Laboratories that run small high-vacuum chambers need to bring a thin metal gas line through a chamber port, to purge, vent or take samples. They ask for an adapter with a CF16 knife-edge flange at one end and the male half of a 1/8 inch twin-ferrule compression fitting at the other. Users supply the gasket, screws, nut, ferrules and tube.

The gases are dry nitrogen, argon and helium. Chambers are baked with the adapter in place, and some lines are chilled with liquid nitrogen. Nothing facing the vacuum may trap gas or give it off. Users make up the tube joint after the flange is bolted down, remake it often, and sometimes knock or pull the line sideways.

We expect to sell 500 a year. We are a small vacuum-hardware firm with turning, milling, sheet work, welding, vacuum brazing, cleaning and leak testing. Outside suppliers offer bar, castings, forgings, moulded metal parts, heat treatment and plating.

| Item | Target or limit |
|---|---|
| Flange end | ISO 3669 CF16: 33.8 mm across; six 4.4 mm holes on 27.0 mm; knife tip on 18.3 mm, 0.65 mm below the face, 20° flank; gasket 21.25 × 2.0 mm |
| Tube end | 5/16-20 UN-2A thread; cone 20° to axis, 5.5 mm at mouth; tube 3.175 mm with 0.5 mm wall, stopping 6.0 mm from mouth |
| Nut run-on | At least 2 mm free beyond the thread |
| Gas path | No narrower than the tube's bore |
| Height from sealing face | 40 mm at most |
| Spanner room | 7/16 inch spanner; 7 mm clear above screw heads 5 mm high |
| Side load at mouth | 150 N, cold or during bake |
| Nut torque | 5 N m |
| Temperature | −196 to 300 °C |
| Vacuum | 1e-9 mbar inside, ambient outside |
| Helium leak | Below 1e-9 mbar l/s |
| Works cost | €45 at most |

## Design

Both ends of this adapter are fixed by what they mate with. What I can choose is the metal between them, how it is divided, and how it is joined without spoiling a knife edge a few millimetres away. Three loads matter: 150 N sideways at the mouth, 5 N m from the nut, and heat. One bar across the walls is trivial beside these.

**One piece or two**

A single turned piece has no joint to leak. But a cylinder enclosing the whole adapter, 33.8 mm across and 34.3 mm high, weighs 246 g in steel, and most of it would become chips. Split into a flange and a slim fitting body, the enclosing cylinders weigh 52 g and 34 g. The cost limit favours the split. So does strength: the fitting's neck needs cold-drawn metal, which is easier to buy as small bar than at 35 mm.

Castings risk pores that leak, and moulded metal needs a tool that 500 a year won't repay. Both pieces therefore come from wrought bar. A rotatable flange would add a ring for nothing, since the tube end is round and needs no clocking.

For material I want a steel that stays tough at −196 °C, holds at 300 °C, outgasses little and can be welded. That means low-carbon austenitic stainless. The flange is 304L, the cheaper grade and sufficient for dry inert gas. The body is 316L, the usual grade for these fittings.

**Joining them from the vacuum side**

A weld on the outside would be easy to reach, but the gap between stem and flange would then open into the vacuum and feed gas out slowly. Brazing puts filler on the vacuum side. I weld on the vacuum side instead, by pulsed TIG without filler. The gap behind the seam is open to air, so it traps nothing, and test helium can reach the weld.

The stem is 7.9 mm across and slides into a 7.94 mm seat. It stops on a step 2.0 mm above the sealing face, which sets height and squareness. A 6.95 mm spigot goes on through a 7.0 mm hole and ends flush with the recess floor, 1.2 mm above the sealing face, where the torch can see the seam. Small chamfers on both step edges clear the tool radii in the opposite corners.

How deep must the weld go? If it fused only the 0.8 mm spigot, the side load would put 150 × 32.7 / (π × 3.5² × 0.8) = 159 MPa of shear into it, or about 275 MPa equivalent. Annealed steel yields at about 170 MPa, so that fails. I call for 2 mm, which melts through the step and into the full stem. Along the stepped seam the shear becomes 150 × 32.1 / (π × (3.95² × 1.2 + 3.5² × 0.8)) = 54 MPa, or 93 MPa equivalent.

The stem itself is worst at the weld's root, 31.1 mm below the mouth. With a 3.0 mm bore its bending stress is 150 × 31.1 × 3.95 / 187.2 = 98 MPa. The weld's heat anneals the bar here, so a 6.35 mm stem, at 195 MPa, would yield. A 9.5 mm stem, with the same step, lip and groove, would bring the groove to within about 0.5 mm of the knife's foot.

That groove keeps the weld's heat and shrinkage away from the knife edge. It is 2 mm wide, 2 mm deep and round-bottomed, and leaves a lip 11 mm across. The lip is 2.0 mm thick round the hole, against 1.98 mm for the spigot's wall, so both sides melt alike. Beside the groove, 1.3 mm of floor remains before the knife's foot. Where the lip joins the flange it carries 150 × 31.1 × 5.5 / 524 = 49 MPa.

**Height, spanner and screws**

I have 40 mm of height, but using it all would raise the stem to 150 × 36.8 × 3.95 / 187.2 = 116 MPa. I take yield as 110 MPa at 300 °C, so that is too much. I stop at 34.3 mm.

With a 7.3 mm flange, the free stem is 13.4 mm long. Above 5 mm of screw head and washer that leaves 8.4 mm for the spanner. The hexagon is 11.11 mm across flats and 4.6 mm high, with its corners turned to 12.7 mm. An M4 head 7 mm across passes it with 3.6 mm to spare, so screws come out straight.

**The nut's end**

The thread is cut to a 7.85 mm crest and 7.03 mm pitch diameter, which leaves the nut its play. Below it is a 6.3 mm neck, just under the 6.35 mm thread root, so the threading tool runs out freely. The neck is 2.7 mm long, of which 2.2 mm is straight above the shoulder radius, and the nut can advance over it as the joint is remade.

The neck takes the full nut torque. Its shear is 5000 × 3.15 / 152 = 104 MPa, or 180 MPa equivalent. Annealed bar would yield, and the neck can't grow past the thread root. So I order cold-drawn bar with a yield of at least 450 MPa, and write that on the order, because the grade alone doesn't promise it.

The tube socket is 3.25 mm across and 6.0 mm deep. Below it the passage is 2.3 mm, wider than the tube's 2.18 mm bore but narrow enough for the tube's end to land on a shoulder. Drilled right through, it would be 27 mm long, nearly twelve diameters. A 3.0 mm bore 19 mm up the stem cuts it to 8 mm.

**Making and assembling**

The flange's back and stem seat are turned from bar, then the bolt holes and weld groove are milled. The sealing side is turned last, in one chucking, so that recess and knife edge share an axis and the knife isn't handled through the other machining steps. The recess is 21.4 mm across to centre the gasket.

On the body, the stem is turned first. Thread, socket and cone then share one chucking, because the ferrules need them in line. We don't stock 7/16 inch hexagon bar, so the flats are milled on round bar. The adapter itself has no bought parts.

Both pieces are deburred, passivated, washed and dried. The stem is pushed into the flange's back until it meets the step. The pair turns knife edge up, with the knife shielded and the bore purged, while the seam is tacked and welded. Then the bead is cleaned and passivated, the passage checked, and the adapter leak-tested, cleaned again, capped and bagged.

**Check against the brief**

- Flange end: met; all listed sizes as given, with the gasket loose by 0.15 mm in its recess.
- Tube end: met; thread, cone and 6.0 mm stop as given.
- Nut run-on: met, 2.2 mm straight.
- Gas path: met, 2.3 mm at the narrowest.
- Height: met, 34.3 mm.
- Spanner room: met, 8.4 mm, on 11.11 mm flats.
- Side load: met by calculation for a single pull. The worst nominal stress is 98 MPa against 170 MPa cold and 110 MPa at 300 °C. The hot margin is thin. The stem's gap also ends in a sharp notch at that spot, so life under repeated knocks isn't shown and must be worked out before release.
- Nut torque: met, 180 MPa against 450 MPa, with the hexagon held. If nobody holds it, the weld sees about 28 MPa of shear, or 48 MPa equivalent against 170 MPa, which it survives.
- Temperature: suited by material; sealing after baking and chilling is to be tested.
- Vacuum: 1 bar puts 0.1 × 3.05 / 0.3 = 1 MPa into the thinnest wall, at the mouth, against 110 MPa at 300 °C; the 1e-9 mbar is to be tested.
- Trapped gas: not met yet. The weld gap opens to air, but the tube's end, resting on its shoulder, closes off a thin pocket in the socket below the ferrules. That shoulder needs a vent nick, which isn't in the model yet.
- Helium leak: to be tested on every piece.
- Cost: not costed; both pieces, the weld and the testing must be priced against €45 before release. Small bar, a 304L flange, no dies and one weld without filler all serve it.

The weak spot is the weld. It is the only barrier between the pieces, and its strength depends on 2 mm of fusion that can't be seen from outside, so the first weld of each lot is cut and measured. The joint is also permanent: a nicked knife edge or a leaking seam scraps the whole adapter.

design.py (build123d, millimetres) builds the pieces and their assembly, and ends with product, the parts list, where each made piece names the folder of its shop programs. Its other words: bodies: what moves as one, the first standing still; joins: how the copies of a body hold; order: each copy with the way it comes from, and how far; yearly: how many are made in a year; spec: the ratings, loads, sizes and flows of such a product.

FILE: design.py
"""CF16 flange to 1/8 inch compression tube fitting adapter: a fitting body welded into a fixed flange."""
from math import ceil, radians, tan

from build123d import *


# Flange: fixed CF16 to ISO 3669. Both pieces count z from its sealing face.
FLANGE_D, FLANGE_T, RIM_CHAMFER = 33.8, 7.3, 0.4
BOLTS, BOLT_CIRCLE, FIRST_BOLT = 6, 27, 30
BOLT_D, BOLT_SINK_D = 4.4, 5  # clear for M4 or 8-32
RECESS_D, RECESS_DEPTH = 21.4, 1.2  # centres the CF16 copper gasket
KNIFE_D, KNIFE_DEPTH = 18.3, 0.65  # CF16 knife edge
KNIFE_OUTER, KNIFE_INNER = 20, 30  # its flanks, to the face and to the axis
KNIFE_ROOT_R = 0.25  # blends the outer flank into the wall
SEAT_D, EDGE_BREAK = 7.94, 0.1  # 5/16 inch weld socket
STEP_D, STEP_L = 7, 0.8  # the socket's step, on which the stem bottoms
WELD_DEPTH = 2  # through the step and into the full stem
WELD_LIP_D = 11  # as thick as the spigot's wall, so that both melt alike
RELIEF_W = 2  # groove round the lip, as deep as the weld: keeps heat and shrinkage from the knife edge

# Fitting body: the male end of a twin-ferrule fitting for 1/8 inch tube
HEIGHT, NOSE_L = 34.3, 9
STEM_D = 7.9  # slips into the flange's seat
SPIGOT_D = STEP_D - 0.05  # passes the step and ends flush with the weld lip
HEX_AF, HEX_H = 11.11, 4.6  # 7/16 inch spanner
HEX_FACE_D, HEX_CORNER_D, HEX_CHAMFER = 11, 12.7, 30
NECK_D, SHOULDER_R, LIP_L = 6.3, 0.5, 0.9
THREAD_D, PITCH, THREAD_ANGLE = 7.94, 1.27, 60  # 5/16-20 UN, takes the ferrule nut
CREST_D, PITCH_D, ROOT_D = 7.85, 7.03, 6.35  # class 2A: the nut's play comes off this thread
THREAD_L = 5.4
THREAD_START = 0.4  # from the mouth down to the groove's first crossing of +x
MOUTH_D = 5.5
CONE_ANGLE = 20  # seat of the front ferrule, to the axis
SOCKET_D, SOCKET_DEPTH = 3.25, 6  # bored for 1/8 inch tube
PASSAGE_D, STEM_BORE_D, STEM_BORE_DEPTH, DRILL_POINT = 2.3, 3, 19, 140


def rise(run, angle):
    return run * tan(radians(angle))


KNIFE_FOOT_D = KNIFE_D - 2 * rise(RECESS_DEPTH - KNIFE_DEPTH, KNIFE_INNER)
FLANK_DEPTH = KNIFE_DEPTH + rise((RECESS_D - KNIFE_D) / 2, KNIFE_OUTER)
STEP_Z = RECESS_DEPTH + STEP_L
RELIEF_R = (WELD_LIP_D + RELIEF_W) / 2
HEX_TOP = HEIGHT - NOSE_L
HEX_Z = HEX_TOP - HEX_H
HEX_DROP = rise((HEX_CORNER_D - HEX_FACE_D) / 2, HEX_CHAMFER)
THREAD_TOP = HEIGHT - LIP_L
THREAD_Z = THREAD_TOP - THREAD_L
THREAD_CHAMFER = (CREST_D - NECK_D) / 2
ROOT_FLAT = PITCH / 2 - rise(PITCH_D - ROOT_D, THREAD_ANGLE / 2)
STEM_BORE_TOP = RECESS_DEPTH + STEM_BORE_DEPTH
CONE_DEPTH = rise((MOUTH_D - SOCKET_D) / 2, 90 - CONE_ANGLE)


def half_section(*points):
    """The outline to revolve, from (diameter, z) points."""
    return [(d / 2, z) for d, z in points]


def corners(sketch, *points):
    """The sketch's vertices at these (diameter, z) points."""
    return [sketch.vertices().sort_by_distance(point)[0] for point in half_section(*points)]


def make_flange():
    with BuildPart() as flange:
        with BuildSketch():
            Circle(FLANGE_D / 2)
        extrude(amount=FLANGE_T)
        chamfer(flange.edges().filter_by(GeomType.CIRCLE), RIM_CHAMFER)
        # Gasket recess with the knife edge
        with BuildSketch(Plane.XZ) as recess:
            Polygon(half_section(
                (0, 0), (RECESS_D + 2 * EDGE_BREAK, 0), (RECESS_D, EDGE_BREAK), (RECESS_D, FLANK_DEPTH),
                (KNIFE_D, KNIFE_DEPTH), (KNIFE_FOOT_D, RECESS_DEPTH), (0, RECESS_DEPTH)), align=None)
            fillet(corners(recess, (RECESS_D, FLANK_DEPTH)), KNIFE_ROOT_R)
        revolve(mode=Mode.SUBTRACT)
        # Relief round the weld lip
        with BuildSketch(Plane.XZ), Locations((RELIEF_R, RECESS_DEPTH)):
            SlotOverall(2 * WELD_DEPTH, RELIEF_W, rotation=90)
        revolve(mode=Mode.SUBTRACT)
        # Stepped seat for the stem; its lower edge stays square for the weld
        with BuildSketch(Plane.XZ) as seat:
            Polygon(half_section(
                (0, 0), (STEP_D, 0), (STEP_D, STEP_Z), (SEAT_D, STEP_Z),
                (SEAT_D, FLANGE_T - EDGE_BREAK), (SEAT_D + 2 * EDGE_BREAK, FLANGE_T), (0, FLANGE_T)), align=None)
            chamfer(corners(seat, (STEP_D, STEP_Z)), EDGE_BREAK)
        revolve(mode=Mode.SUBTRACT)
        # Bolt holes, countersunk on the back
        with Locations((0, 0, FLANGE_T)), PolarLocations(BOLT_CIRCLE / 2, BOLTS, FIRST_BOLT):
            CounterSinkHole(BOLT_D / 2, BOLT_SINK_D / 2, counter_sink_angle=90)
        # Their edges are broken on the sealing face
        chamfer(flange.faces().sort_by(Axis.Z)[0].edges().sort_by(SortBy.RADIUS)[:BOLTS], EDGE_BREAK)
    return flange.part


def thread_turn():
    """One turn of the thread's groove, rising one pitch from z = 0."""
    half = ROOT_FLAT / 2 + rise((THREAD_D - ROOT_D) / 2, THREAD_ANGLE / 2)
    with BuildPart() as turn:
        with BuildLine():
            Helix(PITCH, PITCH, ROOT_D / 2)
        with BuildSketch(Plane.XZ):
            Polygon(half_section((ROOT_D, -ROOT_FLAT / 2), (THREAD_D, -half), (THREAD_D, half), (ROOT_D, ROOT_FLAT / 2)), align=None)
        sweep(is_frenet=True)
    return turn.part


def make_fitting_body():
    groove = thread_turn()
    point = rise((STEM_BORE_D - PASSAGE_D) / 2, 90 - DRILL_POINT / 2)
    with BuildPart() as body:
        # Spigot, stem, chamfered collar, neck, thread blank and lip
        with BuildSketch(Plane.XZ) as outline:
            Polygon(half_section(
                (0, RECESS_DEPTH), (SPIGOT_D, RECESS_DEPTH), (SPIGOT_D, STEP_Z), (STEM_D, STEP_Z), (STEM_D, HEX_Z),
                (HEX_FACE_D, HEX_Z), (HEX_CORNER_D, HEX_Z + HEX_DROP), (HEX_CORNER_D, HEX_TOP - HEX_DROP), (HEX_FACE_D, HEX_TOP),
                (NECK_D, HEX_TOP), (NECK_D, THREAD_Z),
                (CREST_D, THREAD_Z + THREAD_CHAMFER), (CREST_D, THREAD_TOP - THREAD_CHAMFER),
                (NECK_D, THREAD_TOP), (NECK_D, HEIGHT - EDGE_BREAK), (NECK_D - 2 * EDGE_BREAK, HEIGHT), (0, HEIGHT)), align=None)
            fillet(corners(outline, (STEM_D, HEX_Z), (NECK_D, HEX_TOP)), SHOULDER_R)
            chamfer(corners(outline, (STEM_D, STEP_Z)), EDGE_BREAK)
        revolve()
        # Spanner flats
        with BuildSketch():
            RegularPolygon(HEX_AF / 2, 6, major_radius=False)
        extrude(amount=HEIGHT, mode=Mode.INTERSECT)
        # Stem bore, passage, tube socket and ferrule cone
        with BuildSketch(Plane.XZ):
            Polygon(half_section(
                (0, 0), (STEM_BORE_D, 0), (STEM_BORE_D, STEM_BORE_TOP), (PASSAGE_D, STEM_BORE_TOP + point),
                (PASSAGE_D, HEIGHT - SOCKET_DEPTH), (SOCKET_D, HEIGHT - SOCKET_DEPTH),
                (SOCKET_D, HEIGHT - CONE_DEPTH), (MOUTH_D, HEIGHT), (0, HEIGHT)), align=None)
        revolve(mode=Mode.SUBTRACT)
        # Right-hand thread, running out into lip and neck
        with Locations([(0, 0, HEIGHT - THREAD_START - k * PITCH) for k in range(1, ceil(THREAD_L / PITCH) + 2)]):
            add(groove, mode=Mode.SUBTRACT)
    return body.part


if __name__ == "__main__":
    assembly = Compound(children=[
        Location() * make_flange(),  # Flange-1
        Location() * make_fitting_body(),  # Fitting body-1
    ])

BOTH = ["Flange-1", "Fitting body-1"]
product = {
    "name": "CF16 flange to 1/8 inch tube fitting adapter",
    "yearly": 500,
    "pieces": {
        "Flange": {"folder": "flange", "material": "stainless steel 304L", "finish": "stainless steel"},
        # The body is of cold-drawn bar, yield 450 MPa or more, as its neck carries the nut's torque; the grade names no temper
        "Fitting body": {"folder": "fitting_body", "material": "stainless steel 316L", "finish": "stainless steel",
                         "threads": [{"male": True, "d": THREAD_D, "pitch": PITCH, "from": [0, 0, THREAD_TOP], "to": [0, 0, THREAD_Z]}]},
    },
    "bodies": {"adapter": BOTH},
    # Pulsed TIG without filler, on the vacuum side only, WELD_DEPTH deep: it melts spigot and step, so that its root lies on the full stem
    "joins": [["Fitting body-1", "Flange-1", "weld"]],
    "order": [{"put": ["Flange-1"]}, {"put": ["Fitting body-1"], "from": [0, 0, 1], "travel": FLANGE_T}],
    "spec": {
        # The tube end is a 1/8 inch twin-ferrule port with cone and socket, named here by its thread alone
        "mates": [["Flange-1", "CF16 flange", [0, 0, 0], [0, 0, -1]],
                  ["Fitting body-1", "5/16-20 UN", [0, 0, HEIGHT], [0, 0, 1]]],
        "vacuum": BOTH, "mbar": 1e-9, "bake_c": 300, "range_c": [-196, 300],
        "wetted": BOTH, "meets": ["N2", "Ar", "He"], "bar": 1,
        "flows": [{"of": "nitrogen", "bar": 1, "in": [0, 0, HEIGHT - 1], "out": [0, 0, RECESS_DEPTH + 1], "bore": 2.2}],
        "loads": [{"on": "Fitting body-1", "newtons": 150, "way": [1, 0, 0], "at": [0, 0, HEIGHT]}, {"in": "Fitting body-1", "bar": 1}],
        "size": [FLANGE_D, FLANGE_D, HEIGHT], "grams": 52,
    },
}
